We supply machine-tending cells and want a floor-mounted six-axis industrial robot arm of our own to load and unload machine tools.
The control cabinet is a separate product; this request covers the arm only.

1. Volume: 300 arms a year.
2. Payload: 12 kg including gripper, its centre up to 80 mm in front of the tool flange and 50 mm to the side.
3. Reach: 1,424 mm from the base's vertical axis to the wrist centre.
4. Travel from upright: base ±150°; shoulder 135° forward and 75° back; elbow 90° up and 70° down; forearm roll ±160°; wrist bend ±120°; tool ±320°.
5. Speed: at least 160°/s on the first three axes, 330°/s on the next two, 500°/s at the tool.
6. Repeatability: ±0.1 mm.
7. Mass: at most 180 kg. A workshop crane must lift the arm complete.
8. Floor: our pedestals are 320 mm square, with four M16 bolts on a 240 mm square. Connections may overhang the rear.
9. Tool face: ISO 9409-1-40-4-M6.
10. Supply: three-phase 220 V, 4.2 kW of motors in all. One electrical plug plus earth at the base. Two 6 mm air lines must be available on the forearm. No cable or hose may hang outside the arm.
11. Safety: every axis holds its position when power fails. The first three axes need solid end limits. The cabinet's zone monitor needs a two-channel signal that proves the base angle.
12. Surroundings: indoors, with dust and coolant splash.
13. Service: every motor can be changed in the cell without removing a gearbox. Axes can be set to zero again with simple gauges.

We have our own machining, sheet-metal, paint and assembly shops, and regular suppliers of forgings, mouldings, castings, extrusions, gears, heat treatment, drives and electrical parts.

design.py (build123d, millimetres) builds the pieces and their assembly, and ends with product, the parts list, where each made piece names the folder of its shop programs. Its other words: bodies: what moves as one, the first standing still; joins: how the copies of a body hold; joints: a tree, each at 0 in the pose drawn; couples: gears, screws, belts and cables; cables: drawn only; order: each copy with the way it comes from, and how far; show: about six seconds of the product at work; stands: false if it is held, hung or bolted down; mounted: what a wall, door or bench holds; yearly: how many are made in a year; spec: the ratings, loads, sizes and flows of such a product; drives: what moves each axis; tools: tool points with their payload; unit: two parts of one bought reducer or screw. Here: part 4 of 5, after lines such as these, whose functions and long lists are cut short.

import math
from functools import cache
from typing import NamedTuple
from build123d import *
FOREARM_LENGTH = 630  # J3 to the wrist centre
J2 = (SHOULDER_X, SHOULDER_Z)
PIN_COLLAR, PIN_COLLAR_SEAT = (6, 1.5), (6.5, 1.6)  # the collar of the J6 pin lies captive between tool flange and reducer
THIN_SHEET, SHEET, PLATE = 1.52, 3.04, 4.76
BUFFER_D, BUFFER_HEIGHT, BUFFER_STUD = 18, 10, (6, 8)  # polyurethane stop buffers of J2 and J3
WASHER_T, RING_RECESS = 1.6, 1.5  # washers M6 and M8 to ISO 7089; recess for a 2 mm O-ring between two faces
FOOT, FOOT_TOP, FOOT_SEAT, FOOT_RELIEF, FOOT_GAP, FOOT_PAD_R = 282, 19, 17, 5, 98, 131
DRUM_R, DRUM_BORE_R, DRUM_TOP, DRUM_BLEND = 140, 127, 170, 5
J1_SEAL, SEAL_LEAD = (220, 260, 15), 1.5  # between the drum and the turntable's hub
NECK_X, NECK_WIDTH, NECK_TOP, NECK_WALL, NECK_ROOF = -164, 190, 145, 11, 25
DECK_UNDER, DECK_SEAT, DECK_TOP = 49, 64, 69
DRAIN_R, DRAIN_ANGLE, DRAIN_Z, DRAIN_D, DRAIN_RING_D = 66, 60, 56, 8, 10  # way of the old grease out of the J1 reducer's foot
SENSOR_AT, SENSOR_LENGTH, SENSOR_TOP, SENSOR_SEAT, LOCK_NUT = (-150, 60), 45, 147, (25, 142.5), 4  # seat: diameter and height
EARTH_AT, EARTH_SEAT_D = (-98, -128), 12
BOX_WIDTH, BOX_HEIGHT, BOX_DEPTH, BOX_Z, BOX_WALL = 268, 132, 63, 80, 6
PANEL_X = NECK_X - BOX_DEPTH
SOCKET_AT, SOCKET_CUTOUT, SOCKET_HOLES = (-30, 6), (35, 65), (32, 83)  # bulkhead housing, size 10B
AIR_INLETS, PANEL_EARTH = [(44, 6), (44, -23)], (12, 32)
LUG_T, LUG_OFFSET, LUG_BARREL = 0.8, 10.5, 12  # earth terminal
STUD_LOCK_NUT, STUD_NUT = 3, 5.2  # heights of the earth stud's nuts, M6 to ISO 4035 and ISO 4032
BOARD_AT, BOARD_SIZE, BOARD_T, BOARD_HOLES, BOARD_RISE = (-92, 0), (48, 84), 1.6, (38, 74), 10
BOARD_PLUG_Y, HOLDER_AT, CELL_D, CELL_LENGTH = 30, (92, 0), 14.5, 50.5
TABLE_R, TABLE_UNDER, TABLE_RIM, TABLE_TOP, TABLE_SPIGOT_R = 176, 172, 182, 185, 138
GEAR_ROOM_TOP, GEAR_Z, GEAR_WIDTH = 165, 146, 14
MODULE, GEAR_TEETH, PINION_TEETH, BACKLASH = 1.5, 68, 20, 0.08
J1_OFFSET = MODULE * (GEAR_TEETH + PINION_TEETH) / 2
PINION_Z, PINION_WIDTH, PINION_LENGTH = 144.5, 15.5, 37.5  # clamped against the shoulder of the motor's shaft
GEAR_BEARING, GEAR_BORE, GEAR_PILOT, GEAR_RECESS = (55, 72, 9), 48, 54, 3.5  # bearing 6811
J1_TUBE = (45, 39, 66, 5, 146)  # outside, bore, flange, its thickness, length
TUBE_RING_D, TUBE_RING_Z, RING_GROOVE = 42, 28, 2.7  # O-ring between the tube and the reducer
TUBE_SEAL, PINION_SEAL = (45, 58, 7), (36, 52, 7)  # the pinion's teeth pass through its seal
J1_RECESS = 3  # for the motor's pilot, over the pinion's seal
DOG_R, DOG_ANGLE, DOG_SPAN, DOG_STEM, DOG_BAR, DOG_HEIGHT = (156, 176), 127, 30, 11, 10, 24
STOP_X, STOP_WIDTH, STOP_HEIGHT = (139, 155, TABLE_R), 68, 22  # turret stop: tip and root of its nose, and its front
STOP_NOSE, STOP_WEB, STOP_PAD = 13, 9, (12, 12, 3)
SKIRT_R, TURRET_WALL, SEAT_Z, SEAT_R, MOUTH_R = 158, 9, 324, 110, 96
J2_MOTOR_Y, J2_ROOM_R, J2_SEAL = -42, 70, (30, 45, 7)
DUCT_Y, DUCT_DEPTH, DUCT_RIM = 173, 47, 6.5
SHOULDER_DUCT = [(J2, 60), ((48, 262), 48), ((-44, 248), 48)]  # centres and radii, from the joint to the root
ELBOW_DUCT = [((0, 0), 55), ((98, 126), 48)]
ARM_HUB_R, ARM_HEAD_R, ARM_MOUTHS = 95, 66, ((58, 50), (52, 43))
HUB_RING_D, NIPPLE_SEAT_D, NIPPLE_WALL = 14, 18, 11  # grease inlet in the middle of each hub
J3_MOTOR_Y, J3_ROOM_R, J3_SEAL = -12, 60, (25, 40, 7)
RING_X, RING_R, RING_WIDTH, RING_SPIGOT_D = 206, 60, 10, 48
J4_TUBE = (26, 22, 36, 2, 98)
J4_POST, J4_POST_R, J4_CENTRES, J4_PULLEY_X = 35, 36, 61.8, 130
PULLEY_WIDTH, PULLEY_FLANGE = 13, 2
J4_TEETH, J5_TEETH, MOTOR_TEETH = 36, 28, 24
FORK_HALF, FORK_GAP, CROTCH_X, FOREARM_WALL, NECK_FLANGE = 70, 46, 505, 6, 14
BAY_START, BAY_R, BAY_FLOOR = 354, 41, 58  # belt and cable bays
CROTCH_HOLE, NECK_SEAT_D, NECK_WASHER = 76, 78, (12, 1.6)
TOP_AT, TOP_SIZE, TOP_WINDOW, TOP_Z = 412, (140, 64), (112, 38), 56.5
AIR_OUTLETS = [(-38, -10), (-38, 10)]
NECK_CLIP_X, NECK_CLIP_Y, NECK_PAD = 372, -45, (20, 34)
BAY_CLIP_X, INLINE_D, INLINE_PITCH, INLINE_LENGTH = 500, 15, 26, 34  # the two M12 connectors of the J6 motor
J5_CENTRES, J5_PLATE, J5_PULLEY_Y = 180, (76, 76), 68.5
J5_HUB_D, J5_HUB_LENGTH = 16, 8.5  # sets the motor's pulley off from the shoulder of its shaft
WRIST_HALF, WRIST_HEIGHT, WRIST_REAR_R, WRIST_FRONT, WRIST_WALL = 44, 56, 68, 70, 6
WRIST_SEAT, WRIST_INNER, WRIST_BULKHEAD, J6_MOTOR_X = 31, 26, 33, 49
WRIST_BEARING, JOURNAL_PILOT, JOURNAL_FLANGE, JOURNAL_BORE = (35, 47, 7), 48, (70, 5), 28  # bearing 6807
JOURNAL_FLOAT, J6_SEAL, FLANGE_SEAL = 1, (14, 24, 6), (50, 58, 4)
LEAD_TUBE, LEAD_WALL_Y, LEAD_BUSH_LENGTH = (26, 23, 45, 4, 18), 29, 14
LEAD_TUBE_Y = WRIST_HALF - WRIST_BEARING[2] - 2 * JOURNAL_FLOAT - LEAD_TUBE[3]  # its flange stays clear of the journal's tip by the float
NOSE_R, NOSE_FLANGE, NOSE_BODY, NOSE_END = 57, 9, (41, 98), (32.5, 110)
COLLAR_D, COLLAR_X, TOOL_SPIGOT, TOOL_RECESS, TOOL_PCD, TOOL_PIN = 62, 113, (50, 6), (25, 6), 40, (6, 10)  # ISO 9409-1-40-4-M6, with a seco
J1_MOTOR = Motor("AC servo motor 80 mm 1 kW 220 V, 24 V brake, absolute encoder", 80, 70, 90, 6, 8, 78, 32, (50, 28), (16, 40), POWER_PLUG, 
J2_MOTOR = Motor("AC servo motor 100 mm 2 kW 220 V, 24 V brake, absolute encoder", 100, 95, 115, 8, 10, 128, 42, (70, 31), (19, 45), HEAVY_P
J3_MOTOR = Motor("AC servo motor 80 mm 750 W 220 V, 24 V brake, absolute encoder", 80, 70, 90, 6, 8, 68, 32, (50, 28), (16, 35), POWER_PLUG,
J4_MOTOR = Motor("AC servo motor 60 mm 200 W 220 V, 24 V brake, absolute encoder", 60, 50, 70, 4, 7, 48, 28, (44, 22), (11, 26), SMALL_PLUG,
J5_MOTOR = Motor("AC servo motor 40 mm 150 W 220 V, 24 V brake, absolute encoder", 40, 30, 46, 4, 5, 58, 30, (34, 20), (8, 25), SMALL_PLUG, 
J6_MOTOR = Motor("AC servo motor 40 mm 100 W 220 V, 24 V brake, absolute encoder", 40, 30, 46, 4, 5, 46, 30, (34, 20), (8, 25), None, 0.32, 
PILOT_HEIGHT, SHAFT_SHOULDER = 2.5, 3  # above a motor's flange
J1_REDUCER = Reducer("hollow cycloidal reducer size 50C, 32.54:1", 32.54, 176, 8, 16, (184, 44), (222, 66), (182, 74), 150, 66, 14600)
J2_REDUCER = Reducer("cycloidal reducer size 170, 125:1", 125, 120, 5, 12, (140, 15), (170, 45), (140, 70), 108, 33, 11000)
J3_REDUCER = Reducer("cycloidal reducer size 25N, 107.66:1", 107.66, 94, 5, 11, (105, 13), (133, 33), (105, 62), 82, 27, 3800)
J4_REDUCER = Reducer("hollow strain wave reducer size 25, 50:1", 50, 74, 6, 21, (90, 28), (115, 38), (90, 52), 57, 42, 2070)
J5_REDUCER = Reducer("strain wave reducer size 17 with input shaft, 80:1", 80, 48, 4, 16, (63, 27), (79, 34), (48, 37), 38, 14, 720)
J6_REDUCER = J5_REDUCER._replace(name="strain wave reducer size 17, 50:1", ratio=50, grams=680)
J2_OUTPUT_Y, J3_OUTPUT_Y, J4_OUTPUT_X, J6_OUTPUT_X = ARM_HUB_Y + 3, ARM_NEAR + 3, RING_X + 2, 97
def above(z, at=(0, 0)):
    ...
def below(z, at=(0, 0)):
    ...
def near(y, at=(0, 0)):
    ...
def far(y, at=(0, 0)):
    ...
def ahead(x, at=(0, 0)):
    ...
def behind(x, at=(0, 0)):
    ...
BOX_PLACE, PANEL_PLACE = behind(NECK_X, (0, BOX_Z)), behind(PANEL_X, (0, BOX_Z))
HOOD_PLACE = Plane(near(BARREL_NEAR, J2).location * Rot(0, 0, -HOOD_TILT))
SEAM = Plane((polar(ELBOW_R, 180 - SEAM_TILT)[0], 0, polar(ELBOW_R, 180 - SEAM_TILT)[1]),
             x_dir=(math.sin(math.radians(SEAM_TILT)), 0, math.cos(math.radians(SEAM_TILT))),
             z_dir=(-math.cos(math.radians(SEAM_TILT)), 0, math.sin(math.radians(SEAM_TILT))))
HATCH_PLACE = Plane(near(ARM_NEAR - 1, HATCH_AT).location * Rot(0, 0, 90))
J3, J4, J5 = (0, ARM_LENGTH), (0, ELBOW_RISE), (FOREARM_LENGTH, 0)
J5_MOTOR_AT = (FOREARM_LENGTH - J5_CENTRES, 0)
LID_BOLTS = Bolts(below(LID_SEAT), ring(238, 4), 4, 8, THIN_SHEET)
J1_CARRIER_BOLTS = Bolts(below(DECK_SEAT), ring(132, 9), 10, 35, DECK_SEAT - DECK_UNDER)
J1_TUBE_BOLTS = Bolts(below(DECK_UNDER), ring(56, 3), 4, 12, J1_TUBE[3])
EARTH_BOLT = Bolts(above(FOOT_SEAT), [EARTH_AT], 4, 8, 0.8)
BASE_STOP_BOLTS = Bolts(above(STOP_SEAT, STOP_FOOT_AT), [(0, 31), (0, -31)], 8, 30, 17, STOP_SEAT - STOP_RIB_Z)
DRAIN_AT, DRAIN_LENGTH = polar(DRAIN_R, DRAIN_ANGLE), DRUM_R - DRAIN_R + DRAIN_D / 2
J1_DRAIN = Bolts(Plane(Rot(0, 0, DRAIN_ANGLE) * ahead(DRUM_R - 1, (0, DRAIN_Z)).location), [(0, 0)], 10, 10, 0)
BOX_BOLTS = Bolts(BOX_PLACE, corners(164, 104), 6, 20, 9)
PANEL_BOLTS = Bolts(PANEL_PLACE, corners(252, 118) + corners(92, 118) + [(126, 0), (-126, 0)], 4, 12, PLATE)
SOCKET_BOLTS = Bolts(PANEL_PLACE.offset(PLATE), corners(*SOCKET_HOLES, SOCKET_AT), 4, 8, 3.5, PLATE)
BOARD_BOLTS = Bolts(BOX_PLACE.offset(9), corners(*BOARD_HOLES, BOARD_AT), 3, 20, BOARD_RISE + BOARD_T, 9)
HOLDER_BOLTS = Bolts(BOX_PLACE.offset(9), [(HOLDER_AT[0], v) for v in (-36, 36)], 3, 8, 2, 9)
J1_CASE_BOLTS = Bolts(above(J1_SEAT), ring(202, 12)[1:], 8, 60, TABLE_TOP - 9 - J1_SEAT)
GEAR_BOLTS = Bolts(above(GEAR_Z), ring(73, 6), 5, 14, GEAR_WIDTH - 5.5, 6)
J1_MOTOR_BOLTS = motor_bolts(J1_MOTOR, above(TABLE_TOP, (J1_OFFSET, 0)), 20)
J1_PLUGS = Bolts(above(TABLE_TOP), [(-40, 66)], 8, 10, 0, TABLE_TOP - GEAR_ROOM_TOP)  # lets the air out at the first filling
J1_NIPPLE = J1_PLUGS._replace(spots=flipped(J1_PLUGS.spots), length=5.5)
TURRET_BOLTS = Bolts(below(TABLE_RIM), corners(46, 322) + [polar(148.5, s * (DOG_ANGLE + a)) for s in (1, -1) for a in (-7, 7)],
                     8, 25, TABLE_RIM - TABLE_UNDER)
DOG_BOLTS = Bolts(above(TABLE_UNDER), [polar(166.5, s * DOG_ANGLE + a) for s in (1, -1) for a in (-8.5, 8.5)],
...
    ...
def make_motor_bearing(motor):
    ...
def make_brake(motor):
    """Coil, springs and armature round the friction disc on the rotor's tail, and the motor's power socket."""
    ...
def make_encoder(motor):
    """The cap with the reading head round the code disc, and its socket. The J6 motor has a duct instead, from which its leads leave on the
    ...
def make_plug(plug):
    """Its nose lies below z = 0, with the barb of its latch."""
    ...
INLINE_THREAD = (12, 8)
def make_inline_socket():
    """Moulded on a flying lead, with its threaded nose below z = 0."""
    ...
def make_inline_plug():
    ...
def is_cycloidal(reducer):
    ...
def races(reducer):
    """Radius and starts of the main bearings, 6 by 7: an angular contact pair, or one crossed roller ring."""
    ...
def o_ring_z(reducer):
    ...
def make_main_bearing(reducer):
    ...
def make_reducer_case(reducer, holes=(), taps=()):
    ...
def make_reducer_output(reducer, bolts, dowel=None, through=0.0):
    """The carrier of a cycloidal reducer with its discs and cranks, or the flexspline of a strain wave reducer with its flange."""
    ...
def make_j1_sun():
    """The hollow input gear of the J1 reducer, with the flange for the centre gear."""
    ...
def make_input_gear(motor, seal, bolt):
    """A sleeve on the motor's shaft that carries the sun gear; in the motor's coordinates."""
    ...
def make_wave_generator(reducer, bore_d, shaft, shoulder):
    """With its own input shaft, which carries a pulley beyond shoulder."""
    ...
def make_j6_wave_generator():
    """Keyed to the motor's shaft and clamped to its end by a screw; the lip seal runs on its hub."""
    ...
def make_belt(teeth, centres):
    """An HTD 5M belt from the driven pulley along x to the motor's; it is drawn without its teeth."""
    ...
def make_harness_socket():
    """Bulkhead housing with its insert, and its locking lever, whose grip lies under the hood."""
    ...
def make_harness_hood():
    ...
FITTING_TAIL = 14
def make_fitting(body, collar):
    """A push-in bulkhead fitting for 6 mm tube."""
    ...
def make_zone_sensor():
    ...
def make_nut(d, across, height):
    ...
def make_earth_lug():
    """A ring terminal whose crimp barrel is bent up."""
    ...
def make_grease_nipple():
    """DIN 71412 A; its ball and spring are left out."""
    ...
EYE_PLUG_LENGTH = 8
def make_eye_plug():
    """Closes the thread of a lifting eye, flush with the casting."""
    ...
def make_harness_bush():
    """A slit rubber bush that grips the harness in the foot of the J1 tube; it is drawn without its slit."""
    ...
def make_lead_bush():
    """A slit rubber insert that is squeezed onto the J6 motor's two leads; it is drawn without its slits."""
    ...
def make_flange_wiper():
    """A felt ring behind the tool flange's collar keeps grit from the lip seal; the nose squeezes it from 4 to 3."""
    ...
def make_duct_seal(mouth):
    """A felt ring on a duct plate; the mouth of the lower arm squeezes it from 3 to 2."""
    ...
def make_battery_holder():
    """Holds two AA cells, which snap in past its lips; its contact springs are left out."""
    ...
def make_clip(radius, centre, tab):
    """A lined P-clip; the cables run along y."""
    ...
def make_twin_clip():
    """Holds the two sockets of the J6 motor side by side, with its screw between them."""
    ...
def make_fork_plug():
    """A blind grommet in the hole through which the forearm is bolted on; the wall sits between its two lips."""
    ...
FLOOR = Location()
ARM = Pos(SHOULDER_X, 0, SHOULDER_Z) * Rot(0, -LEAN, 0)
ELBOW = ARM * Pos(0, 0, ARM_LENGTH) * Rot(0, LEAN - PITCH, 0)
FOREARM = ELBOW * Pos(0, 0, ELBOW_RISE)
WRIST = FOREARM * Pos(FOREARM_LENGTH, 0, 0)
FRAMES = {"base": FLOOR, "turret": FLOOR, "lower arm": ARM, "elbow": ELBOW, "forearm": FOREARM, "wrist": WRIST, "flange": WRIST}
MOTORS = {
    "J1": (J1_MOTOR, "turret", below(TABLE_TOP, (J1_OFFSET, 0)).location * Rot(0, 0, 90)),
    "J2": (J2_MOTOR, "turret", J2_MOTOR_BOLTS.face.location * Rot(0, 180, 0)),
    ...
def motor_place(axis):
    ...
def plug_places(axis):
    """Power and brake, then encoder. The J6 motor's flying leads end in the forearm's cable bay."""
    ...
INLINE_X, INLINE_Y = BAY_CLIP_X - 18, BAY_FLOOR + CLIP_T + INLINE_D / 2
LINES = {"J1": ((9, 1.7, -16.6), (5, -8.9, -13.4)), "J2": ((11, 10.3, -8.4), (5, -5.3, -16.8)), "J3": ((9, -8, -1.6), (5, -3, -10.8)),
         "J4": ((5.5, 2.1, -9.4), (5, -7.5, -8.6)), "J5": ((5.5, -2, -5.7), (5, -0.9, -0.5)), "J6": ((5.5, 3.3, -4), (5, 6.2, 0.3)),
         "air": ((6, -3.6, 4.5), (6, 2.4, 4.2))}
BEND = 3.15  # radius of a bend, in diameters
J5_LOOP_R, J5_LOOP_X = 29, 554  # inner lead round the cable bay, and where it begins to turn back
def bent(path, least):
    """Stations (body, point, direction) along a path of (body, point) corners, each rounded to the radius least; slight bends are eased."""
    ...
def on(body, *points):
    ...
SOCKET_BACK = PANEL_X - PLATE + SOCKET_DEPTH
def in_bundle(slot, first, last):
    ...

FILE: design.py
def cable(d, finish, stations):
    stations = [s for s, after in zip(stations, stations[1:]) if (after[1] - s[1]).length > 1.5] + stations[-1:]
    return {"d": d, "finish": finish, "through": [[body, [round(c, 2) for c in at], [round(c, 4) for c in along]] for body, at, along in stations]}


def branch(stations, run, path, radius):
    """Goes straight on for run, and then along path."""
    body, at, along = stations[-1]
    return stations + bent([(body, at), (body, at + along * run), *path], radius)[1:]


JACKETS = ("orange rubber", "green rubber")


def motor_cable(axis, k):
    """k is 0 for power and brake, 1 for the encoder."""
    (d, *slot), (motor, body, _), plug = LINES[axis][k], MOTORS[axis], plug_places(axis)[k]
    body, tail = (body, motor_sockets(motor)[k][0].length - PLUG_NOSE) if motor.plug else ("forearm", INLINE_LENGTH + 6)

    def at_plug(rise, out=0.0):
        return [(body, (plug * Pos(0, out, tail + rise)).position)]

    x, y, z = (FRAMES[body].inverse() * plug).position
    clip_y, clip_z = NECK_CLIP_Y + NECK_CLIP[1] + (2.7 if axis == "J6" else -2.7), (-2.7, 2.7)[k]
    clipped = on("forearm", (NECK_CLIP_X - 25, clip_y, clip_z))
    last, run, path = {
        ("J1", 0): (2, 40, on("turret", (x, 76, 200), (x, y, 236))),
        ("J1", 1): (2, 20, on("turret", (-10, 50, 190), (x, 25, 192), (x, y, 205))),
        ("J2", 0): (2, 48, on("turret", (20, 104, 205), (124, 56, 250), (131, -22, 306)) + at_plug(78, 61) + at_plug(27)),
        ("J2", 1): (2, 28, on("turret", (-20, 62, 212), (25, 62, 242), (117, 42, 276), (143, -26, 314)) + at_plug(121, 69) + at_plug(70)),
        ("J3", 0): (3, 46, on("elbow", (-2, 54, 108), (x, -35, 108), (x, -35, z))),
        ("J3", 1): (3, 46, on("elbow", (-14, 54, 96), (x, -35, 96), (x, -35, z))),
        ("J4", 0): (3, 30, at_plug(24)),
        ("J4", 1): (3, 46, at_plug(40)),
        ("J5", k): (4, 30, clipped + on("forearm", (NECK_CLIP_X + 14, clip_y, clip_z), (x, clip_y, z))),
        ("J6", k): (4, 30, clipped + on("forearm", (402, clip_y, clip_z), (402, y, z))),
    }[axis, k]
    return cable(d, JACKETS[k], branch(in_bundle(slot, 0, last), run, path + at_plug(0), BEND * d))


def flying_lead(k):
    """From its socket a lead of the J6 motor turns back, runs once round the wall of the cable bay, and goes in through the journal and the lead bush."""
    d, side, r, y = LINES["J6"][k][0], 2 * k - 1, J5_LOOP_R + k * OUTLET_PITCH, INLINE_Y
    start, front, back = INLINE_X + INLINE_LENGTH, J5_LOOP_X + r, BAY_START + 5 - r
    socket_z, rise, end = side * INLINE_PITCH / 2, r - 22.5, side * OUTLET_PITCH / 2
    stations = bent(on("forearm", (start, y, socket_z), (start + 10, y, socket_z), (J5_LOOP_X, y, rise), (J5_LOOP_X + 8, y, rise)), BEND * d)
    stations = branch(stations, r - 8, on("forearm", (front, y, -r), (BAY_CLIP_X, y, -r)), (r + rise) / 2 - 0.2)
    stations = branch(stations, BAY_CLIP_X - back, on("forearm", (back, y, r), (BAY_CLIP_X, y, r)), r - 0.2)
    path = on("forearm", (FOREARM_LENGTH - 40 + 3 * k, y, r)) + on("wrist", (0, y + 8, end), (0, J6_MOTOR.frame / 2 + OUTLET_HEIGHT, end))
    return cable(d, JACKETS[k], branch(stations, 40, path, BEND * d))


def air_tube(k):
    (d, *slot), (u, v), (x, y) = LINES["air"][k], AIR_INLETS[k], AIR_OUTLETS[k]
    stations = branch(in_bundle(slot, 1, 4), 20, on("forearm", (320, y, 22), (TOP_AT + x, y, 22), (TOP_AT + x, y, TOP_Z + SHEET - FITTING_TAIL)), BEND * d)
    joined, tail = stations[0][1], PANEL_X - PLATE + FITTING_TAIL
    start = on("base", (tail, -u, BOX_Z + v), (tail + 16, -u, BOX_Z + v), (joined.X - 17, joined.Y, joined.Z), tuple(joined))
    return cable(d, "blue plastic", bent(start, BEND * d) + stations[1:])


def box_lead(d, finish, *points):
    return cable(d, finish, bent(on("base", *points), 3.3 * d))


def harness():
    y, z, board, floor = -SOCKET_AT[0], BOX_Z + SOCKET_AT[1], -BOARD_AT[0], NECK_X - BOX_BOLTS.grip
    top, lug = floor - BOARD_RISE - BOARD_T, (-PANEL_EARTH[0], BOX_Z + PANEL_EARTH[1] - LUG_OFFSET)
    return [
        *(motor_cable(axis, k) for axis in MOTORS for k in (0, 1)), flying_lead(0), flying_lead(1), air_tube(0), air_tube(1),
        box_lead(3.5, "black rubber", (*SENSOR_AT, SENSOR_TOP - SENSOR_LENGTH), (*SENSOR_AT, z + 2), (-172, y + 22, z + 4), (-196, y + 11, z + 21),
                 (SOCKET_BACK, y + 10, z + 21)),
        box_lead(3, "grey rubber", (top, board, BOX_Z - BOARD_PLUG_Y), (top - 22, board, BOX_Z - BOARD_PLUG_Y), (top - 22, y + 38, z - 28),
                 (top - 4, y + 22, z - 22), (top - 4, y + 2, z - 22),
                 (SOCKET_BACK, y + 2, z - 22)),
        *(box_lead(1.6, colour, (floor - 8, -HOLDER_AT[0] + shift, BOX_Z + CELL_LENGTH / 2 + 3.5), (floor - 8, -HOLDER_AT[0] + shift, BOX_Z + 46 + shift / 4),
                   (top - 18, -60, BOX_Z + 46 + shift / 4), (top - 18, 60, BOX_Z + 46 + shift / 4), (top - 18, board - shift / 4, BOX_Z + BOARD_PLUG_Y),
                   (top, board - shift / 4, BOX_Z + BOARD_PLUG_Y))
          for colour, shift in (("red rubber", -10), ("red rubber", 0), ("black rubber", 10))),
        box_lead(3, "#b5c400 rubber", (PANEL_X + LUG_BARREL, *lug), (-196, *lug), (-196, y - 10, z + 21),
                 (SOCKET_BACK, y - 10, z + 21)),
    ]


# Every pattern of screws: its link, the pattern and the standard. Those of reducers, stops and the tool flange are class 12.9, those with washers 10.9.
# All go in with threadlocker, plugs with thread sealant and covers on liquid gasket; these aren't listed as joins

CAP, BUTTON, SUNK, GRUB, PIN, WASHERED = "ISO4762", "ISO7380", "ISO10642", "ISO4026", "ISO2338", "ISO10644"
DIAMOND, COLLARED = "diamond locating pin", "collared diamond locating pin"
DOWEL_SEATS = {**{f"{axis} dowel": f"{axis} reducer output" for axis in ("J1", "J2", "J3")},  # what each pin is pressed into
               "J4 dowel": "J4 ring", "J5 dowel": "Wrist body", "J6 dowel": "Tool flange"}
SCREWS = {
    "Lid screw": ("base", LID_BOLTS, BUTTON), "J1 carrier screw": ("base", J1_CARRIER_BOLTS, CAP), "J1 tube screw": ("base", J1_TUBE_BOLTS, CAP),
    "Base earth screw": ("base", EARTH_BOLT, CAP), "Box screw": ("base", BOX_BOLTS, CAP), "Panel screw": ("base", PANEL_BOLTS, BUTTON),
    "Socket screw": ("base", SOCKET_BOLTS, CAP), "Panel earth screw": ("base", PANEL_STUD, CAP), "Board screw": ("base", BOARD_BOLTS, CAP),
    "Holder screw": ("base", HOLDER_BOLTS, CAP), "J1 dowel": ("base", J1_DOWEL, DIAMOND), "Base stop screw": ("base", BASE_STOP_BOLTS, CAP),
    "J1 drain plug": ("base", J1_DRAIN, GRUB),
    "J1 case screw": ("turret", J1_CASE_BOLTS, CAP), "Gear screw": ("turret", GEAR_BOLTS, CAP), "J1 motor screw": ("turret", J1_MOTOR_BOLTS, CAP),
    "Pinion screw": ("turret", PINION_BOLT, BUTTON), "J1 grease plug": ("turret", J1_PLUGS, GRUB), "Turret screw": ("turret", TURRET_BOLTS, CAP),
    "Turret dowel": ("turret", TURRET_DOWEL, PIN), "Dog screw": ("turret", DOG_BOLTS, CAP), "Turret stop screw": ("turret", STOP_BOLTS, CAP),
    "Dome screw": ("turret", DOME_BOLTS, CAP), "J2 case screw": ("turret", J2_CASE_BOLTS, CAP), "J2 motor screw": ("turret", J2_MOTOR_BOLTS, CAP),
    "J2 input screw": ("turret", J2_INPUT_BOLT, CAP), "J2 grease plug": ("turret", J2_PLUGS, GRUB), "Shoulder cover screw": ("turret", HOOD_BOLTS, BUTTON),
    "Shoulder port screw": ("turret", SHOULDER_PORT_BOLTS, CAP), "Shoulder clip screw": ("turret", SHOULDER_CLIP_BOLTS, CAP),
    "Shoulder duct screw": ("turret", SHOULDER_DUCT_BOLTS, CAP), "Turret clip screw": ("turret", TABLE_CLIP_BOLT, CAP),
    "J2 carrier screw": ("lower arm", J2_CARRIER_BOLTS, CAP), "J2 dowel": ("lower arm", J2_DOWEL, DIAMOND),
    "J3 carrier screw": ("lower arm", J3_CARRIER_BOLTS, CAP),
    "J3 dowel": ("lower arm", J3_DOWEL, DIAMOND), "Hatch screw": ("lower arm", HATCH_BOLTS, BUTTON), "Arm clip screw": ("lower arm", ARM_CLIP_BOLT, CAP),
    "J3 case screw": ("elbow", J3_CASE_BOLTS, CAP), "J3 motor screw": ("elbow", J3_MOTOR_BOLTS, CAP), "J3 input screw": ("elbow", J3_INPUT_BOLT, CAP),
    "J3 grease plug": ("elbow", J3_PLUGS, GRUB), "Cap screw": ("elbow", CAP_BOLTS, CAP), "Rear cover screw": ("elbow", BACK_BOLTS, CAP),
    "Elbow port screw": ("elbow", ELBOW_PORT_BOLTS, CAP), "Elbow clip screw": ("elbow", ELBOW_CLIP_BOLTS, CAP),
    "Elbow duct screw": ("elbow", ELBOW_DUCT_BOLTS, CAP),
    "J4 case screw": ("elbow", J4_CASE_BOLTS, CAP), "J4 plate screw": ("elbow", J4_PLATE_BOLTS, CAP), "J4 motor screw": ("elbow", J4_MOTOR_BOLTS, CAP),
    "J4 output screw": ("forearm", J4_OUTPUT_BOLTS, WASHERED), "J4 dowel": ("forearm", J4_DOWEL, PIN), "Belt cover screw": ("forearm", SIDE_BOLTS[0], CAP),
    "Cable cover screw": ("forearm", SIDE_BOLTS[1], CAP), "Top plate screw": ("forearm", TOP_BOLTS, BUTTON), "J5 case screw": ("forearm", J5_CASE_BOLTS, CAP),
    "J5 plate screw": ("forearm", J5_PLATE_BOLTS, CAP), "J5 motor screw": ("forearm", J5_MOTOR_BOLTS, CAP), "Journal screw": ("forearm", JOURNAL_BOLTS, SUNK),
    "Bay clip screw": ("forearm", BAY_CLIP_BOLT, CAP), "Neck clip screw": ("forearm", NECK_CLIP_BOLT, CAP),
    "J5 output screw": ("wrist", J5_OUTPUT_BOLTS, CAP), "J6 case screw": ("wrist", J6_CASE_BOLTS, CAP), "J6 motor screw": ("wrist", J6_MOTOR_BOLTS, CAP),
    "J5 dowel": ("wrist", J5_DOWEL, PIN), "J6 input screw": ("wrist", J6_INPUT_BOLT, CAP), "Nose screw": ("wrist", NOSE_BOLTS, CAP),
    "Flange screw": ("flange", J6_OUTPUT_BOLTS, CAP), "J6 dowel": ("flange", J6_DOWEL, COLLARED),
}
END_SCREWS = {"J1": PINION_BOLT, "J2": J2_INPUT_BOLT, "J3": J3_INPUT_BOLT, "J6": J6_INPUT_BOLT}  # in the ends of motor shafts
BUFFERS = [("turret", J2_BUFFER), *(("lower arm", seat) for seat in (*J3_BUFFERS, LUG_BUFFER))]
# New grease goes in at a nipple on one side of each cycloidal reducer, and drives the old out at a plug on the other
NIPPLES = [("turret", J1_NIPPLE), *(("lower arm", seat) for seat in HUB_NIPPLES)]

# Each reducer: the unit, link and place of its case, link and place of its output
REDUCERS = {
    "J1": (J1_REDUCER, "turret", above(DECK_SEAT), "base", above(DECK_SEAT)),
    "J2": (J2_REDUCER, "turret", near(J2_OUTPUT_Y, J2), "lower arm", near(J2_OUTPUT_Y)),
    "J3": (J3_REDUCER, "elbow", near(J3_OUTPUT_Y), "lower arm", near(J3_OUTPUT_Y, J3)),
    "J4": (J4_REDUCER, "elbow", behind(J4_OUTPUT_X, J4), "forearm", behind(J4_OUTPUT_X)),
    "J5": (J5_REDUCER, "forearm", near(-WRIST_SEAT, J5), "wrist", near(-WRIST_SEAT)),
    "J6": (J6_REDUCER, "wrist", behind(J6_OUTPUT_X), "flange", behind(J6_OUTPUT_X)),
}
# Clearance holes and threads of each case; threads, dowel and through bore of each output
CASE_HOLES = {"J1": ([], [J1_CASE_BOLTS]), "J2": ([J2_CASE_BOLTS], []), "J3": ([J3_CASE_BOLTS], []), "J4": ([J4_CASE_BOLTS], [J4_POSTS]),
              "J5": ([J5_CASE_BOLTS], []), "J6": ([J6_CASE_BOLTS], [])}
OUTPUT_HOLES = {"J1": ([J1_CARRIER_BOLTS, J1_DOWEL], J1_TUBE[0] + 0.2), "J2": ([J2_CARRIER_BOLTS, J2_DOWEL], 12), "J3": ([J3_CARRIER_BOLTS, J3_DOWEL], 12),
                "J4": ([J4_OUTPUT_BOLTS, J4_DOWEL], J4_TUBE[0]), "J5": ([J5_OUTPUT_BOLTS, J5_DOWEL], 0),
                "J6": ([J6_OUTPUT_BOLTS, J6_DOWEL], TOOL_PILOT[0])}

# Each pulley: its place and its set screw's length
PULLEY_PLACES = {
    "j4_pulley": (ELBOW * behind(J4_PULLEY_X + PULLEY_WIDTH, J4).location, 4),
    "j4_motor_pulley": (motor_place("J4") * Pos(0, 0, J4_PULLEY_X - PULLEY_FLANGE - J4_PLATE_X), 8),
    "j5_pulley": (FOREARM * near(-J5_PULLEY_Y, J5).location, 8),
    "j5_motor_pulley": (FOREARM * far(-BAY_FLOOR - SHAFT_SHOULDER - J5_HUB_LENGTH - PULLEY_WIDTH, J5_MOTOR_AT).location, 8),
}


def screws(name):
    body, bolts, standard = SCREWS[name]
    if standard in (DIAMOND, COLLARED):
        (u, v), = bolts.spots
        place = FRAMES[body] * bolts.places()[0] * Rot(0, 0, math.degrees(math.atan2(v, u)))
        if standard == COLLARED:
            # Its shank is in the link, and its head in the reducer
            place *= Pos(0, 0, PIN_COLLAR_SEAT[1] - PIN_COLLAR[1]) * Rot(180, 0, 0)
        return [place * make_diamond_pin(bolts.size, bolts.length, bolts.grip, PIN_COLLAR if standard == COLLARED else None)]
    if standard == PIN:
        return [FRAMES[body] * place * make_dowel(bolts.size, bolts.length) for place in bolts.places(bolts.grip - bolts.length)]
    screw = make_washer_screw(bolts, NECK_WASHER) if standard == WASHERED else make_screw(bolts.size, bolts.length, standard)
    return [FRAMES[body] * place * screw for place in bolts.places(bolts.grip)]


def set_screw_place(name):
    place, length = PULLEY_PLACES[name]
    return place * ahead(key_size(PULLEYS[name][1])[1] - 0.15 + length, (0, SET_SCREW_Z)).location


def set_screw(name):
    return set_screw_place(name) * make_screw(SET_SCREW, PULLEY_PLACES[name][1], GRUB)


def case_place(axis):
    return FRAMES[REDUCERS[axis][1]] * REDUCERS[axis][2].location


def reducer_case(axis):
    unit, _, place, _, _ = REDUCERS[axis]
    return case_place(axis) * make_reducer_case(unit, *(seen_from(place, *patterns) for patterns in CASE_HOLES[axis]))


def reducer_output(axis):
    (unit, _, _, body, place), (patterns, through) = REDUCERS[axis], OUTPUT_HOLES[axis]
    return FRAMES[body] * place.location * make_reducer_output(unit, *seen_from(place, *patterns), through=through)


def main_bearings(axis):
    bearing = make_main_bearing(REDUCERS[axis][0])
    return [case_place(axis) * Pos(0, 0, z) * bearing for z in races(REDUCERS[axis][0])[1]]


def o_ring(axis):
    return case_place(axis) * Pos(0, 0, o_ring_z(REDUCERS[axis][0])) * make_o_ring(REDUCERS[axis][0].spigot[0] - 3)


def motor_bearings(axis):
    bearing = make_motor_bearing(MOTORS[axis][0])
    return [motor_place(axis) * Pos(0, 0, z) * bearing for z in motor_bearing(MOTORS[axis][0])[1]]


def motor_plug(axis, k):
    motor = MOTORS[axis][0]
    return plug_places(axis)[k] * (make_plug(motor_sockets(motor)[k][0]) if motor.plug else make_inline_plug())


def inline_socket(k):
    return plug_places("J6")[k] * Rot(0, 180, 0) * make_inline_socket()


def stop_pad(side):
    flank = far(STOP_NOSE / 2, (STOP_X[0] + 0.5 + STOP_PAD[0] / 2, TABLE_UNDER - (STOP_HEIGHT + STOP_WEB) / 2))
    return (flank if side > 0 else near(-STOP_NOSE / 2, (flank.origin.X, flank.origin.Z))).location * drawn(oblong(*STOP_PAD[:2], 1), Plane.XY, STOP_PAD[2], 0)


if __name__ == "__main__":
    dog, side_cover, clip = make_zone_dog(), make_side_cover(), make_clip(*HARNESS_CLIP)
    inlet, outlet, cell = make_fitting(22, 10), make_fitting(10, 4), rod(Plane.XY, CELL_D / 2, 0, CELL_LENGTH)
    board_spacer, standoff, buffer, earth_lug = annulus(3.2, 6, 0, BOARD_RISE), make_standoff(), make_buffer(), make_earth_lug()
    box_floor, panel_face = BOX_PLACE.offset(BOX_BOLTS.grip).location, STUD_HOLE.face.location
    fitting_nut, nipple, eye_plug = make_nut(AIR_THREAD, 15, LOCK_NUT), make_grease_nipple(), make_eye_plug()
    earth_washer, dog_washer, hub_ring = annulus(6.4, 12, 0, WASHER_T), annulus(8.4, 16, 0, WASHER_T), make_o_ring(HUB_RING_D)
    inner_earth, plant_earth = PANEL_STUD.face.location * Rot(0, 0, 180), panel_face * Pos(*PANEL_EARTH, STUD_LOCK_NUT) * Rot(0, 0, 180)
    j1_shaft = below(TABLE_TOP, (J1_OFFSET, 0)).location
    assembly = Compound(children=[
        # Base and connector box
        FLOOR * make_base(),  # Base-1
        LID_BOLTS.face.location * make_base_lid(),  # Base lid-1
        Pos(0, 0, DECK_UNDER - J1_TUBE[3]) * make_j1_cable_tube(),  # J1 cable tube-1
        Pos(0, 0, DECK_UNDER - J1_TUBE[3] + TUBE_RING_Z) * make_o_ring(TUBE_RING_D),  # Tube O-ring-1
        Pos(0, 0, DECK_UNDER - J1_TUBE[3] + BUSH_RISE) * make_harness_bush(),  # Harness bush-1
        below(DRUM_TOP).location * make_lip_seal(J1_SEAL),  # J1 seal-1
        BASE_STOP_BOLTS.face.location * make_base_stop(),  # Base stop-1
        Pos(*EARTH_AT, FOOT_SEAT) * annulus(4.3, 9, 0, 0.8),  # Base earth washer-1
        Pos(*DRAIN_AT, DECK_SEAT - RING_RECESS / 2) * make_o_ring(DRAIN_RING_D),  # Drain O-ring-1
        Pos(*SENSOR_AT, SENSOR_TOP - SENSOR_LENGTH) * make_zone_sensor(),  # Zone sensor-1
        Pos(*SENSOR_AT, SENSOR_SEAT[1]) * make_nut(SENSOR_HOLE.size, 17, LOCK_NUT),  # Sensor lock nut-1
        BOX_PLACE.location * make_connector_box(),  # Connector box-1
        PANEL_PLACE.location * make_panel(),  # Panel-1
        panel_face * Pos(*SOCKET_AT) * make_harness_socket(),  # Harness socket-1
        panel_face * Pos(*SOCKET_AT) * make_harness_hood(),  # Harness hood-1
        panel_face * Pos(*PANEL_EARTH) * make_nut(PANEL_STUD.size, 10, STUD_LOCK_NUT),  # Earth lock nut-1
        plant_earth * earth_lug,  # Plant earth terminal-1
        *[place * Pos(0, 0, LUG_T) * earth_washer for place in (plant_earth, inner_earth)],  # Panel earth washer
        plant_earth * Pos(0, 0, LUG_T + WASHER_T) * make_nut(PANEL_STUD.size, 10, STUD_NUT),  # Earth nut-1
        *[place * inlet for place in INLET_HOLES.places()],  # Air inlet
        *[place * fitting_nut for place in INLET_HOLES.places(-PLATE - LOCK_NUT)],  # Inlet nut
        inner_earth * earth_lug,  # Earth terminal-1
        *[place * board_spacer for place in BOARD_BOLTS.places()],  # Board spacer
        box_floor * Pos(*BOARD_AT, BOARD_RISE) * make_battery_board(),  # Battery board-1
        box_floor * Pos(*HOLDER_AT) * make_battery_holder(),  # Battery holder-1
        *[box_floor * Pos(*HOLDER_AT) * near(CELL_LENGTH / 2, (u, 9)).location * cell for u in (-9.2, 9.2)],  # Lithium cell
        # J1 drive
        reducer_case("J1"),  # J1 reducer case-1
        reducer_output("J1"),  # J1 reducer output-1
        *main_bearings("J1"),  # J1 main bearing
        o_ring("J1"),  # J1 O-ring-1
        motor_place("J1") * make_stator(J1_MOTOR),  # J1 motor-1
        *motor_bearings("J1"),  # J1 motor bearing
        motor_place("J1") * make_brake(J1_MOTOR),  # J1 brake-1
        motor_place("J1") * make_encoder(J1_MOTOR),  # J1 encoder-1
        motor_plug("J1", 0),  # J1 plug-1
        motor_plug("J1", 1),  # J1 encoder plug-1
        Pos(0, 0, DECK_SEAT) * make_j1_sun(),  # J1 reducer input-1
        Pos(0, 0, GEAR_Z) * make_centre_gear(),  # Centre gear-1
        Pos(0, 0, GEAR_ROOM_TOP) * make_bearing_ring(GEAR_BEARING, False),  # Gear bearing inner ring-1
        Pos(0, 0, GEAR_ROOM_TOP) * make_bearing_ring(GEAR_BEARING, True),  # Gear bearing outer ring-1
        below(TABLE_TOP - 2).location * make_lip_seal(TUBE_SEAL),  # Tube seal-1
        j1_shaft * Rot(0, 0, -180 / PINION_TEETH) * make_rotor(J1_MOTOR, PINION_BOLT),  # J1 rotor-1
        Pos(J1_OFFSET, 0, PINION_Z) * Rot(0, 0, 180 / PINION_TEETH) * make_j1_pinion(),  # J1 pinion-1
        j1_shaft * Pos(0, 0, TABLE_TOP - PINION_Z) * annulus(5.3, 22, 0, 1.5),  # Pinion washer-1
        j1_shaft * Pos(0, 0, J1_RECESS) * make_lip_seal(PINION_SEAL),  # J1 shaft seal-1
        *[FRAMES[body] * seat.places()[0] * nipple for body, seat in NIPPLES],  # Grease nipple
        # Turret
        FLOOR * make_turntable(),  # Turntable-1
        *[Rot(0, 0, side * DOG_ANGLE) * Pos(0, 0, TABLE_UNDER) * dog for side in (1, -1)],  # Zone dog
        *[place * dog_washer for place in DOG_BOLTS.places(TABLE_RIM - TABLE_UNDER)],  # Dog washer
        Pos(0, 0, TABLE_UNDER) * make_turret_stop(),  # Turret stop-1
        *[stop_pad(side) for side in (1, -1)],  # Stop pad
        TABLE_CLIP_BOLT.face.location * make_clip(*TABLE_CLIP),  # Turret clip-1
        FLOOR * make_turret(),  # Turret-1
        *[place * eye_plug for place in EYE_PLACES],  # Eye plug
        Pos(0, 0, SEAT_Z) * make_dome(),  # Dome-1
        HOOD_PLACE.location * make_shoulder_cover(),  # Shoulder cover-1
        far(DUCT_Y, J2).location * make_shoulder_duct_plate(),  # Shoulder duct plate-1
        far(DUCT_Y, J2).location * make_duct_seal(ARM_MOUTHS[0]),  # Shoulder felt ring-1
        SHOULDER_DUCT_BOLTS.face.location * clip_place(SHOULDER_DUCT) * clip,  # Harness clip-1
        SHOULDER_DUCT_BOLTS.face.location * make_shoulder_duct(),  # Shoulder duct-1
        # J2 drive
        reducer_case("J2"),  # J2 reducer case-1
        reducer_output("J2"),  # J2 reducer output-1
        *main_bearings("J2"),  # J2 main bearing
        o_ring("J2"),  # J2 O-ring-1
        motor_place("J2") * make_stator(J2_MOTOR),  # J2 motor-1
        *motor_bearings("J2"),  # J2 motor bearing
        motor_place("J2") * make_brake(J2_MOTOR),  # J2 brake-1
        motor_place("J2") * make_encoder(J2_MOTOR),  # J2 encoder-1
        motor_plug("J2", 0),  # J2 plug-1
        motor_plug("J2", 1),  # J2 encoder plug-1
        motor_place("J2") * make_rotor(J2_MOTOR, J2_INPUT_BOLT),  # J2 rotor-1
        motor_place("J2") * make_input_gear(J2_MOTOR, J2_SEAL, J2_INPUT_BOLT),  # J2 reducer input-1
        motor_place("J2") * Pos(0, 0, 4) * make_lip_seal(J2_SEAL),  # J2 shaft seal-1
        # Lower arm
        ARM * make_lower_arm(),  # Lower arm-1
        ARM * HATCH_PLACE.location * make_hatch(),  # Hatch-1
        *[ARM * face.offset(-RING_RECESS / 2).location * hub_ring for face in HUB_FACES],  # Hub O-ring
        ARM * ARM_CLIP_BOLT.face.location * clip,  # Harness clip-3
        *[FRAMES[body] * seat.face.location * buffer for body, seat in BUFFERS],  # Stop buffer
        # J3 drive
        reducer_case("J3"),  # J3 reducer case-1
        reducer_output("J3"),  # J3 reducer output-1
        *main_bearings("J3"),  # J3 main bearing
        o_ring("J3"),  # J3 O-ring-1
        motor_place("J3") * make_stator(J3_MOTOR),  # J3 motor-1
        *motor_bearings("J3"),  # J3 motor bearing
        motor_place("J3") * make_brake(J3_MOTOR),  # J3 brake-1
        motor_place("J3") * make_encoder(J3_MOTOR),  # J3 encoder-1
        motor_plug("J3", 0),  # J3 plug-1
        motor_plug("J3", 1),  # J3 encoder plug-1
        motor_place("J3") * make_rotor(J3_MOTOR, J3_INPUT_BOLT),  # J3 rotor-1
        motor_place("J3") * make_input_gear(J3_MOTOR, J3_SEAL, J3_INPUT_BOLT),  # J3 reducer input-1
        motor_place("J3") * Pos(0, 0, 4) * make_lip_seal(J3_SEAL),  # J3 shaft seal-1
        # Elbow
        ELBOW * make_elbow_housing(),  # Elbow housing-1
        ELBOW * CAP_BOLTS.face.location * make_elbow_cap(),  # Elbow cap-1
        ELBOW * SEAM.location * make_rear_cover(),  # Rear cover-1
        ELBOW * far(DUCT_Y).location * make_elbow_duct_plate(),  # Elbow duct plate-1
        ELBOW * far(DUCT_Y).location * make_duct_seal(ARM_MOUTHS[1]),  # Elbow felt ring-1
        ELBOW * ELBOW_DUCT_BOLTS.face.location * clip_place(ELBOW_DUCT) * clip,  # Harness clip-2
        ELBOW * ELBOW_DUCT_BOLTS.face.location * make_elbow_duct(),  # Elbow duct-1
        # J4 drive
        reducer_case("J4"),  # J4 reducer case-1
        reducer_output("J4"),  # J4 reducer output-1
        *main_bearings("J4"),  # J4 main bearing
        o_ring("J4"),  # J4 O-ring-1
        motor_place("J4") * make_stator(J4_MOTOR),  # J4 motor-1
        *motor_bearings("J4"),  # J4 motor bearing
        motor_place("J4") * make_brake(J4_MOTOR),  # J4 brake-1
        motor_place("J4") * make_encoder(J4_MOTOR),  # J4 encoder-1
        motor_plug("J4", 0),  # J4 plug-1
        motor_plug("J4", 1),  # J4 encoder plug-1
        motor_place("J4") * make_rotor(J4_MOTOR),  # J4 rotor-1
        case_place("J4") * make_wave_generator(J4_REDUCER, J4_TUBE[0] + 3, J4_SHAFT, J4_OUTPUT_X - J4_PULLEY_X - PULLEY_WIDTH),  # J4 reducer input-1
        PULLEY_PLACES["j4_pulley"][0] * make_j4_pulley(),  # J4 pulley-1
        set_screw("j4_pulley"),  # J4 pulley set screw-1
        PULLEY_PLACES["j4_motor_pulley"][0] * make_j4_motor_pulley(),  # J4 motor pulley-1
        set_screw("j4_motor_pulley"),  # J4 motor set screw-1
        ELBOW * ahead(J4_PULLEY_X + 1, J4).location * Rot(0, 0, -90) * make_belt(J4_TEETH, J4_CENTRES),  # J4 belt-1
        *[ELBOW * place * standoff for place in J4_POSTS.places()],  # J4 spacer
        ELBOW * ahead(J4_PLATE_X, J4).location * make_j4_motor_plate(),  # J4 motor plate-1
        FOREARM * behind(J4_OUTPUT_X + J4_TUBE[3]).location * make_j4_cable_tube(),  # J4 cable tube-1
        # Forearm
        FOREARM * ahead(RING_X).location * make_j4_ring(),  # J4 ring-1
        FOREARM * make_forearm(),  # Forearm-1
        FOREARM * ahead(CROTCH_X).location * make_fork_plug(),  # Fork plug-1
        FOREARM * TOP_BOLTS.face.location * make_top_plate(),  # Top plate-1
        *[FOREARM * place * outlet for place in OUTLET_HOLES.places()],  # Air outlet
        *[FOREARM * place * fitting_nut for place in OUTLET_HOLES.places(-SHEET - LOCK_NUT)],  # Outlet nut
        FOREARM * NECK_CLIP_BOLT.face.location * Rot(0, 0, 90) * make_clip(*NECK_CLIP),  # Cable clip-1
        FOREARM * BAY_CLIP_BOLT.face.location * Rot(0, 0, 90) * make_twin_clip(),  # Socket clip-1
        *[FOREARM * bolts.face.location * side_cover for bolts in SIDE_BOLTS],  # Side cover
        # J5 drive
        reducer_case("J5"),  # J5 reducer case-1
        reducer_output("J5"),  # J5 reducer output-1
        *main_bearings("J5"),  # J5 main bearing
        motor_place("J5") * make_stator(J5_MOTOR),  # J5 motor-1
        *motor_bearings("J5"),  # J5 motor bearing
        motor_place("J5") * make_brake(J5_MOTOR),  # J5 brake-1
        motor_place("J5") * make_encoder(J5_MOTOR),  # J5 encoder-1
        motor_plug("J5", 0),  # J5 plug-1
        motor_plug("J5", 1),  # J5 encoder plug-1
        motor_place("J5") * Rot(0, 0, -90) * make_rotor(J5_MOTOR),  # J5 rotor-1
        case_place("J5") * make_wave_generator(J5_REDUCER, 0, J5_SHAFT, J5_PULLEY_Y - WRIST_SEAT),  # J5 reducer input-1
        PULLEY_PLACES["j5_pulley"][0] * make_j5_pulley(),  # J5 pulley-1
        set_screw("j5_pulley"),  # J5 pulley set screw-1
        PULLEY_PLACES["j5_motor_pulley"][0] * make_j5_motor_pulley(),  # J5 motor pulley-1
        set_screw("j5_motor_pulley"),  # J5 motor set screw-1
        FOREARM * near(-J5_PULLEY_Y - PULLEY_FLANGE - 0.5, J5).location * Rot(0, 0, 180) * make_belt(J5_TEETH, J5_CENTRES),  # J5 belt-1
        FOREARM * J5_PLATE_BOLTS.face.location * make_j5_motor_plate(),  # J5 motor plate-1
        FOREARM * near(BAY_FLOOR + JOURNAL_FLANGE[1], J5).location * make_wrist_journal(),  # Wrist journal-1
        WRIST * far(LEAD_TUBE_Y).location * make_lead_tube(),  # Lead tube-1
        WRIST * far(LEAD_TUBE_Y + LEAD_TUBE[4] - LEAD_BUSH_LENGTH).location * make_lead_bush(),  # Lead bush-1
        WRIST * near(WRIST_HALF).location * make_bearing_ring(WRIST_BEARING, False),  # Wrist bearing inner ring-1
        WRIST * near(WRIST_HALF).location * make_bearing_ring(WRIST_BEARING, True),  # Wrist bearing outer ring-1
        # Wrist
        WRIST * make_wrist_body(),  # Wrist body-1
        # J6 drive
        reducer_case("J6"),  # J6 reducer case-1
        reducer_output("J6"),  # J6 reducer output-1
        *main_bearings("J6"),  # J6 main bearing
        motor_place("J6") * make_stator(J6_MOTOR),  # J6 motor-1
        *motor_bearings("J6"),  # J6 motor bearing
        motor_place("J6") * make_brake(J6_MOTOR),  # J6 brake-1
        motor_place("J6") * make_encoder(J6_MOTOR),  # J6 encoder-1
        inline_socket(0),  # J6 socket-1
        inline_socket(1),  # J6 encoder socket-1
        motor_plug("J6", 0),  # J6 plug-1
        motor_plug("J6", 1),  # J6 encoder plug-1
        motor_place("J6") * make_rotor(J6_MOTOR, J6_INPUT_BOLT),  # J6 rotor-1
        case_place("J6") * Rot(0, 0, -90) * make_j6_wave_generator(),  # J6 reducer input-1
        motor_place("J6") * Pos(0, 0, J6_SEAL_Z) * make_lip_seal(J6_SEAL),  # J6 shaft seal-1
        WRIST * ahead(J6_MOTOR_X).location * make_j6_motor_flange(),  # J6 motor flange-1
        WRIST * ahead(WRIST_FRONT).location * make_wrist_nose(),  # Wrist nose-1
        WRIST * behind(NOSE_END[1]).location * make_lip_seal(FLANGE_SEAL),  # Flange seal-1
        WRIST * ahead(COLLAR_X).location * make_flange_wiper(),  # Flange wiper-1
        WRIST * ahead(J6_OUTPUT_X - TOOL_PILOT[1]).location * make_tool_flange(),  # Tool flange-1
        WRIST * ahead(J6_OUTPUT_X - TOOL_PILOT[1] + TOOL_RING_Z).location * make_o_ring(TOOL_RING_D),  # Flange O-ring-1
        # Screws and dowels
        *screws("Lid screw"),  # Lid screw
        *screws("J1 carrier screw"),  # J1 carrier screw
        *screws("J1 tube screw"),  # J1 tube screw
        *screws("Base earth screw"),  # Base earth screw
        *screws("Box screw"),  # Box screw
        *screws("Panel screw"),  # Panel screw
        *screws("Socket screw"),  # Socket screw
        *screws("Panel earth screw"),  # Panel earth screw
        *screws("Board screw"),  # Board screw
        *screws("Holder screw"),  # Holder screw
        *screws("J1 dowel"),  # J1 dowel
        *screws("Base stop screw"),  # Base stop screw
        *screws("J1 drain plug"),  # J1 drain plug
        *screws("J1 case screw"),  # J1 case screw
        *screws("Gear screw"),  # Gear screw
        *screws("J1 motor screw"),  # J1 motor screw
        *screws("Pinion screw"),  # Pinion screw
        *screws("J1 grease plug"),  # J1 grease plug
        *screws("Turret screw"),  # Turret screw
        *screws("Turret dowel"),  # Turret dowel
        *screws("Dog screw"),  # Dog screw
        *screws("Turret stop screw"),  # Turret stop screw
        *screws("Dome screw"),  # Dome screw
        *screws("J2 case screw"),  # J2 case screw
        *screws("J2 motor screw"),  # J2 motor screw
        *screws("J2 input screw"),  # J2 input screw
        *screws("J2 grease plug"),  # J2 grease plug
        *screws("Shoulder cover screw"),  # Shoulder cover screw
        *screws("Shoulder port screw"),  # Shoulder port screw
        *screws("Shoulder clip screw"),  # Shoulder clip screw
        *screws("Shoulder duct screw"),  # Shoulder duct screw
        *screws("Turret clip screw"),  # Turret clip screw
        *screws("J2 carrier screw"),  # J2 carrier screw
        *screws("J2 dowel"),  # J2 dowel
        *screws("J3 carrier screw"),  # J3 carrier screw
        *screws("J3 dowel"),  # J3 dowel
        *screws("Hatch screw"),  # Hatch screw
        *screws("Arm clip screw"),  # Arm clip screw
        *screws("J3 case screw"),  # J3 case screw
        *screws("J3 motor screw"),  # J3 motor screw

        *screws("J3 input screw"),  # J3 input screw
        *screws("J3 grease plug"),  # J3 grease plug
        *screws("Cap screw"),  # Cap screw
        *screws("Rear cover screw"),  # Rear cover screw
        *screws("Elbow port screw"),  # Elbow port screw
        *screws("Elbow clip screw"),  # Elbow clip screw
        *screws("Elbow duct screw"),  # Elbow duct screw
        *screws("J4 case screw"),  # J4 case screw
        *screws("J4 plate screw"),  # J4 plate screw
        *screws("J4 motor screw"),  # J4 motor screw
        *screws("J4 output screw"),  # J4 output screw
        *screws("J4 dowel"),  # J4 dowel
        *screws("Belt cover screw"),  # Belt cover screw
        *screws("Cable cover screw"),  # Cable cover screw
        *screws("Top plate screw"),  # Top plate screw
        *screws("J5 case screw"),  # J5 case screw
        *screws("J5 plate screw"),  # J5 plate screw
        *screws("J5 motor screw"),  # J5 motor screw
        *screws("Journal screw"),  # Journal screw
        *screws("Bay clip screw"),  # Bay clip screw
        *screws("Neck clip screw"),  # Neck clip screw
        *screws("J5 output screw"),  # J5 output screw
        *screws("J6 case screw"),  # J6 case screw
        *screws("J6 motor screw"),  # J6 motor screw
        *screws("J5 dowel"),  # J5 dowel
        *screws("J6 input screw"),  # J6 input screw
        *screws("Nose screw"),  # Nose screw
        *screws("Flange screw"),  # Flange screw
        *screws("J6 dowel"),  # J6 dowel
    ])


def made(name, material, finish):
    return {name: {"folder": name.lower().replace(" ", "_"), "material": material, "finish": finish}}


def bought(name, what, finish, material, grams, **more):
    return {name: {"bought": what, "finish": finish, "material": material, "grams": round(grams, 1), **more}}


def drive_pieces(axis):
    """The parts of an axis's motor and reducer, with their shares of the catalogue's mass."""
    motor, (unit, _, case, _, output) = MOTORS[axis][0], REDUCERS[axis]
    end_thread = threads(shaft_thread(motor, END_SCREWS[axis])) if axis in END_SCREWS else []
    case_g, output_g, bearing_g, input_g = (share * unit.grams for share in ((0.4, 0.555, 0.0125, 0.02) if is_cycloidal(unit) else (0.58, 0.26, 0.035, 0.125)))
    return {
        **bought(f"{axis} motor", motor.name, "black paint", "aluminium", 0.52 * motor.grams),
        **bought(f"{axis} rotor", motor.name, "steel", "steel", 0.2 * motor.grams, threads=end_thread),
        **bought(f"{axis} motor bearing", motor.name, "steel", "steel", 0.015 * motor.grams),
        **bought(f"{axis} brake", motor.name, "dark grey paint", "steel", 0.2 * motor.grams),
        **bought(f"{axis} encoder", motor.name, "black plastic", "PBT-GF30", 0.05 * motor.grams),
        **bought(f"{axis} reducer case", unit.name, "steel", "steel", case_g, threads=threads(*seen_from(case, *CASE_HOLES[axis][1]))),
        **bought(f"{axis} reducer output", unit.name, "steel", "steel", output_g, threads=threads(*seen_from(output, OUTPUT_HOLES[axis][0][0]))),
        **bought(f"{axis} main bearing", unit.name, "steel", "steel", bearing_g),
        **bought(f"{axis} reducer input", unit.name, "steel", "steel", input_g, threads=threads(*seen_from(case, GEAR_BOLTS)) if axis == "J1" else []),
    }


def plug_pieces(axis):
    motor, (d, nose) = MOTORS[axis][0], INLINE_THREAD
    if motor.plug:
        return [bought(f"{axis} {part}", plug.name, "black plastic", "PA6", plug.grams) for part, (plug, _) in zip(PLUG_PARTS, motor_sockets(motor))]
    kinds = {"": "M-coded, 5 poles and earth, 8 A 630 V", "encoder ": "A-coded, 8 poles, screened"}
    return [bought(f"{axis} {use}{part}", f"M12 cable {part}, {kind}", "black plastic", "PA6", 15, threads=[fine_thread(d, (0, 0, 0), (0, 0, end), end < 0)])
            for use, kind in kinds.items() for part, end in (("plug", nose + 1), ("socket", -nose))]


PLUG_PARTS = ("plug", "encoder plug")


def bearing_pieces(name, what, grams):
    return bought(f"{name} inner ring", what, "steel", "steel", 0.35 * grams) | bought(f"{name} outer ring", what, "steel", "steel", 0.65 * grams)


def seal_piece(name, size):
    return bought(name, "rotary shaft seal {}x{}x{} NBR".format(*size), "black rubber", "rubber NBR", size[1] / 4)


def screw_piece(name):
    _, bolts, standard = SCREWS[name]
    if standard in (DIAMOND, COLLARED):
        return bought(name, f"{standard} {bolts.size}x{bolts.length}, hardened, with a round press-fit shank and a head {bolts.grip:g} long",
                      "steel", "steel", 0.005 * bolts.size ** 2 * bolts.length)
    if standard == WASHERED:
        return bought(name, f"socket cap screw M{bolts.size}x{bolts.length} 10.9 with captive {NECK_WASHER[0]} mm washer", "zinc steel", "steel", 11,
                      threads=[male_thread(bolts.size, -NECK_WASHER[1], -bolts.length)])
    return {name: {"bought": f"{standard} {'M' * (standard != PIN)}{bolts.size}x{bolts.length}", "finish": "steel" if standard == PIN else "zinc steel"}}


WHITE, BLACK, ALLOY, BAR, SHEET_STEEL = "white paint", "#26262a paint", "aluminium A356", "aluminium 6061-T6", "stainless steel 304"
CONNECTOR = "heavy-duty connector set size 10B, 75 crimp contacts 10 A 250 V and earth, hood and bulkhead housing"
NUT_THREAD = [fine_thread(12, (0, 0, LOCK_NUT), (0, 0, 0), False)]
TAIL = [fine_thread(AIR_THREAD, (0, 0, 0), (0, 0, -FITTING_TAIL))]
PIECES = [
    made("Base", "cast iron", BLACK), made("Base lid", "steel DC01", BLACK), made("Connector box", ALLOY, BLACK), made("Panel", SHEET_STEEL, "stainless steel"),
    made("Battery board", "FR4", "green plastic"), made("J1 cable tube", "steel C45", "blackened steel"),
    made("Centre gear", "case-hardening steel 16MnCr5", "steel"),
    made("J1 pinion", "case-hardening steel 16MnCr5", "steel"), made("Turntable", "cast iron", BLACK), made("Zone dog", "steel C45", "blackened steel"),
    made("Base stop", "structural steel S355", "blackened steel"), made("Turret stop", "steel C45", "blackened steel"),
    made("Turret", "ductile iron", WHITE), made("Dome", ALLOY, WHITE),
    made("Shoulder cover", ALLOY, WHITE),
    made("Shoulder duct plate", "aluminium 5052-H32", WHITE), made("Shoulder duct", ALLOY, WHITE), made("Lower arm", "ductile iron", WHITE),
    made("Hatch", "aluminium 5052-H32", WHITE), made("Elbow housing", ALLOY, WHITE),
    made("Elbow cap", ALLOY, WHITE),
    made("Rear cover", ALLOY, WHITE), made("Elbow duct plate", "aluminium 5052-H32", WHITE), made("Elbow duct", ALLOY, WHITE),
    made("J4 pulley", BAR, "aluminium"),
    made("J4 motor pulley", BAR, "aluminium"), made("J4 motor plate", SHEET_STEEL, "stainless steel"), made("J4 cable tube", "acetal (POM)", "white plastic"),
    made("J4 ring", "stainless steel 303", "stainless steel"), made("Forearm", ALLOY, WHITE), made("Top plate", SHEET_STEEL, "stainless steel"),
    made("Side cover", ALLOY, WHITE),
    made("J5 pulley", BAR, "aluminium"), made("J5 motor pulley", BAR, "aluminium"), made("J5 motor plate", SHEET_STEEL, "stainless steel"),
    made("Wrist journal", "steel C45", "blackened steel"), made("Wrist body", ALLOY, "#2445b4 paint"), made("J6 motor flange", BAR, "aluminium"),
    made("Wrist nose", "stainless steel 303", "stainless steel"), made("Tool flange", "stainless steel 303", "stainless steel"),
    made("Lead tube", BAR, "aluminium"),
    *map(drive_pieces, MOTORS), *(piece for axis in MOTORS for piece in plug_pieces(axis)), *map(screw_piece, SCREWS),
    *({f"{axis} O-ring": {"bought": f"ORING {REDUCERS[axis][0].spigot[0] - 3}x2", "material": "rubber NBR"}} for axis in ("J1", "J2", "J3", "J4")),
    *({name: {"bought": f"{GRUB} M{SET_SCREW}x{PULLEY_PLACES[key][1]}"}} for name, key in
      zip(("J4 pulley set screw", "J4 motor set screw", "J5 pulley set screw", "J5 motor set screw"), PULLEYS)),
    bearing_pieces("Gear bearing", "ball bearing 6811 55x72x9", 83), bearing_pieces("Wrist bearing", "ball bearing 6807-2RS 35x47x7", 28),
    seal_piece("Tube seal", TUBE_SEAL), seal_piece("J1 shaft seal", PINION_SEAL), seal_piece("J2 shaft seal", J2_SEAL), seal_piece("J3 shaft seal", J3_SEAL),
    seal_piece("J6 shaft seal", J6_SEAL), bought("J1 seal", "rotary shaft seal {}x{}x{} NBR".format(*J1_SEAL), "black rubber", "rubber NBR", 330),
    {"Flange O-ring": {"bought": f"ORING {TOOL_RING_D}x2", "material": "rubber NBR"}},
    bought("Stop buffer", f"polyurethane stop buffer {BUFFER_D}x{BUFFER_HEIGHT}, 92 Shore A, with M6 stud", "#303032 rubber", "TPU", 7,
           threads=[male_thread(BUFFER_STUD[0], 0, -BUFFER_STUD[1])]),
    bought("Stop pad", "self-adhesive polyurethane pad {}x{}x{}, 92 Shore A".format(*STOP_PAD), "black rubber", "TPU", 0.5),
    bought("Flange seal", "rotary shaft seal G {}x{}x{} NBR".format(*FLANGE_SEAL), "black rubber", "rubber NBR", 4.5),
    bought("Flange wiper", f"self-adhesive felt ring {FLANGE_SEAL[0]}x{COLLAR_D}x4", "black felt", "felt", 1),
    bought("Fork plug", "blind rubber grommet for a 76 mm hole", "white rubber", "rubber EPDM", 40),
    bought("J4 belt", "timing belt HTD 275-5M-9", "black rubber", "rubber CR", 9),
    bought("J5 belt", "timing belt HTD 490-5M-9", "black rubber", "rubber CR", 16),
    bought("J4 spacer", f"hexagon spacer M5x{J4_POST}, male and female, 8 across flats", "zinc steel", "steel", 14,
           threads=[male_thread(J4_POSTS.size, 0, -J4_POSTS.length), *threads(post_thread())]),
    bought("Board spacer", "spacer 6x3.2x10", "white plastic", "PA6", 0.3),
    bought("Pinion washer", "shaft end washer 22x5.3x1.5", "blackened steel", "steel", 4),
    *(bought(name, f"lined P-clip {2 * radius:g} mm", "zinc steel", "steel", 1.4 * radius)
      for name, (radius, _, _) in (("Turret clip", TABLE_CLIP), ("Harness clip", HARNESS_CLIP), ("Cable clip", NECK_CLIP))),
    bought("Socket clip", f"lined twin clip 2 x {INLINE_D} mm", "zinc steel", "steel", 16),
    {"Base earth washer": {"bought": "ISO7089 M4"}, "Panel earth washer": {"bought": "ISO7089 M6"}, "Dog washer": {"bought": "ISO7089 M8"}},
    bought("Harness socket", CONNECTOR, "aluminium", "aluminium", 230), bought("Harness hood", CONNECTOR, "aluminium", "aluminium", 300),
    bought("Air inlet", "push-in bulkhead fitting M12x1 for 6 mm tube, long", "brass", "brass", 38, threads=TAIL),
    bought("Air outlet", "push-in bulkhead fitting M12x1 for 6 mm tube", "brass", "brass", 22, threads=TAIL),
    bought("Zone sensor", "inductive safety sensor M12x1, flush, on within 3 mm, off beyond 6 mm, 24 V, two OSSD outputs, PL d", "brass", "brass", 22,
           threads=[fine_thread(12, (0, 0, SENSOR_LENGTH), (0, 0, 0))]),
    bought("Sensor lock nut", "lock nut M12x1, 17 across flats", "brass", "brass", 4, threads=NUT_THREAD),
    *(bought(f"{end} nut", "lock nut M12x1, 15 across flats", "brass", "brass", 3, threads=NUT_THREAD) for end in ("Inlet", "Outlet")),
    bought("Grease nipple", f"grease nipple DIN 71412 A M{J1_NIPPLE.size}", "zinc steel", "steel", 4, threads=[male_thread(J1_NIPPLE.size, 0, -J1_NIPPLE.length)]),
    bought("Eye plug", f"flat-head screw plug M{BARREL_EYE.size}", "white plastic", "PA6", 1.5, threads=[male_thread(BARREL_EYE.size, 0, -EYE_PLUG_LENGTH)]),
    {"Earth nut": {"bought": "ISO4032 M6"}, "Earth lock nut": {"bought": "ISO4035 M6"}},
    {f"{name} O-ring": {"bought": f"ORING {d}x2", "material": "rubber NBR"} for name, d in (("Tube", TUBE_RING_D), ("Drain", DRAIN_RING_D), ("Hub", HUB_RING_D))},
    bought("Earth terminal", "crimp ring terminal M6 for 2.5 mm2", "tin", "copper", 2),
    bought("Plant earth terminal", "crimp ring terminal M6 for 4 mm2", "brass", "brass", 2),
    bought("Harness bush", "slit rubber cable bush for a 39 mm bore and a 30 mm bundle", "black rubber", "rubber NBR", 14),
    bought("Lead bush", "slit two-hole sealing insert of an M32 cable gland, for cables of 5 to 6 mm", "black rubber", "rubber NBR", 9),
    bought("Shoulder felt ring", "self-adhesive felt ring 102x114x3", "grey felt", "felt", 3),
    bought("Elbow felt ring", "self-adhesive felt ring 88x102x3", "grey felt", "felt", 3),
    bought("Battery holder", "battery holder 2 x AA with leads, common minus", "black plastic", "PP", 12),
    bought("Lithium cell", "primary lithium cell ER14505 (AA) 3.6 V", "purple plastic", "steel", 18),
]
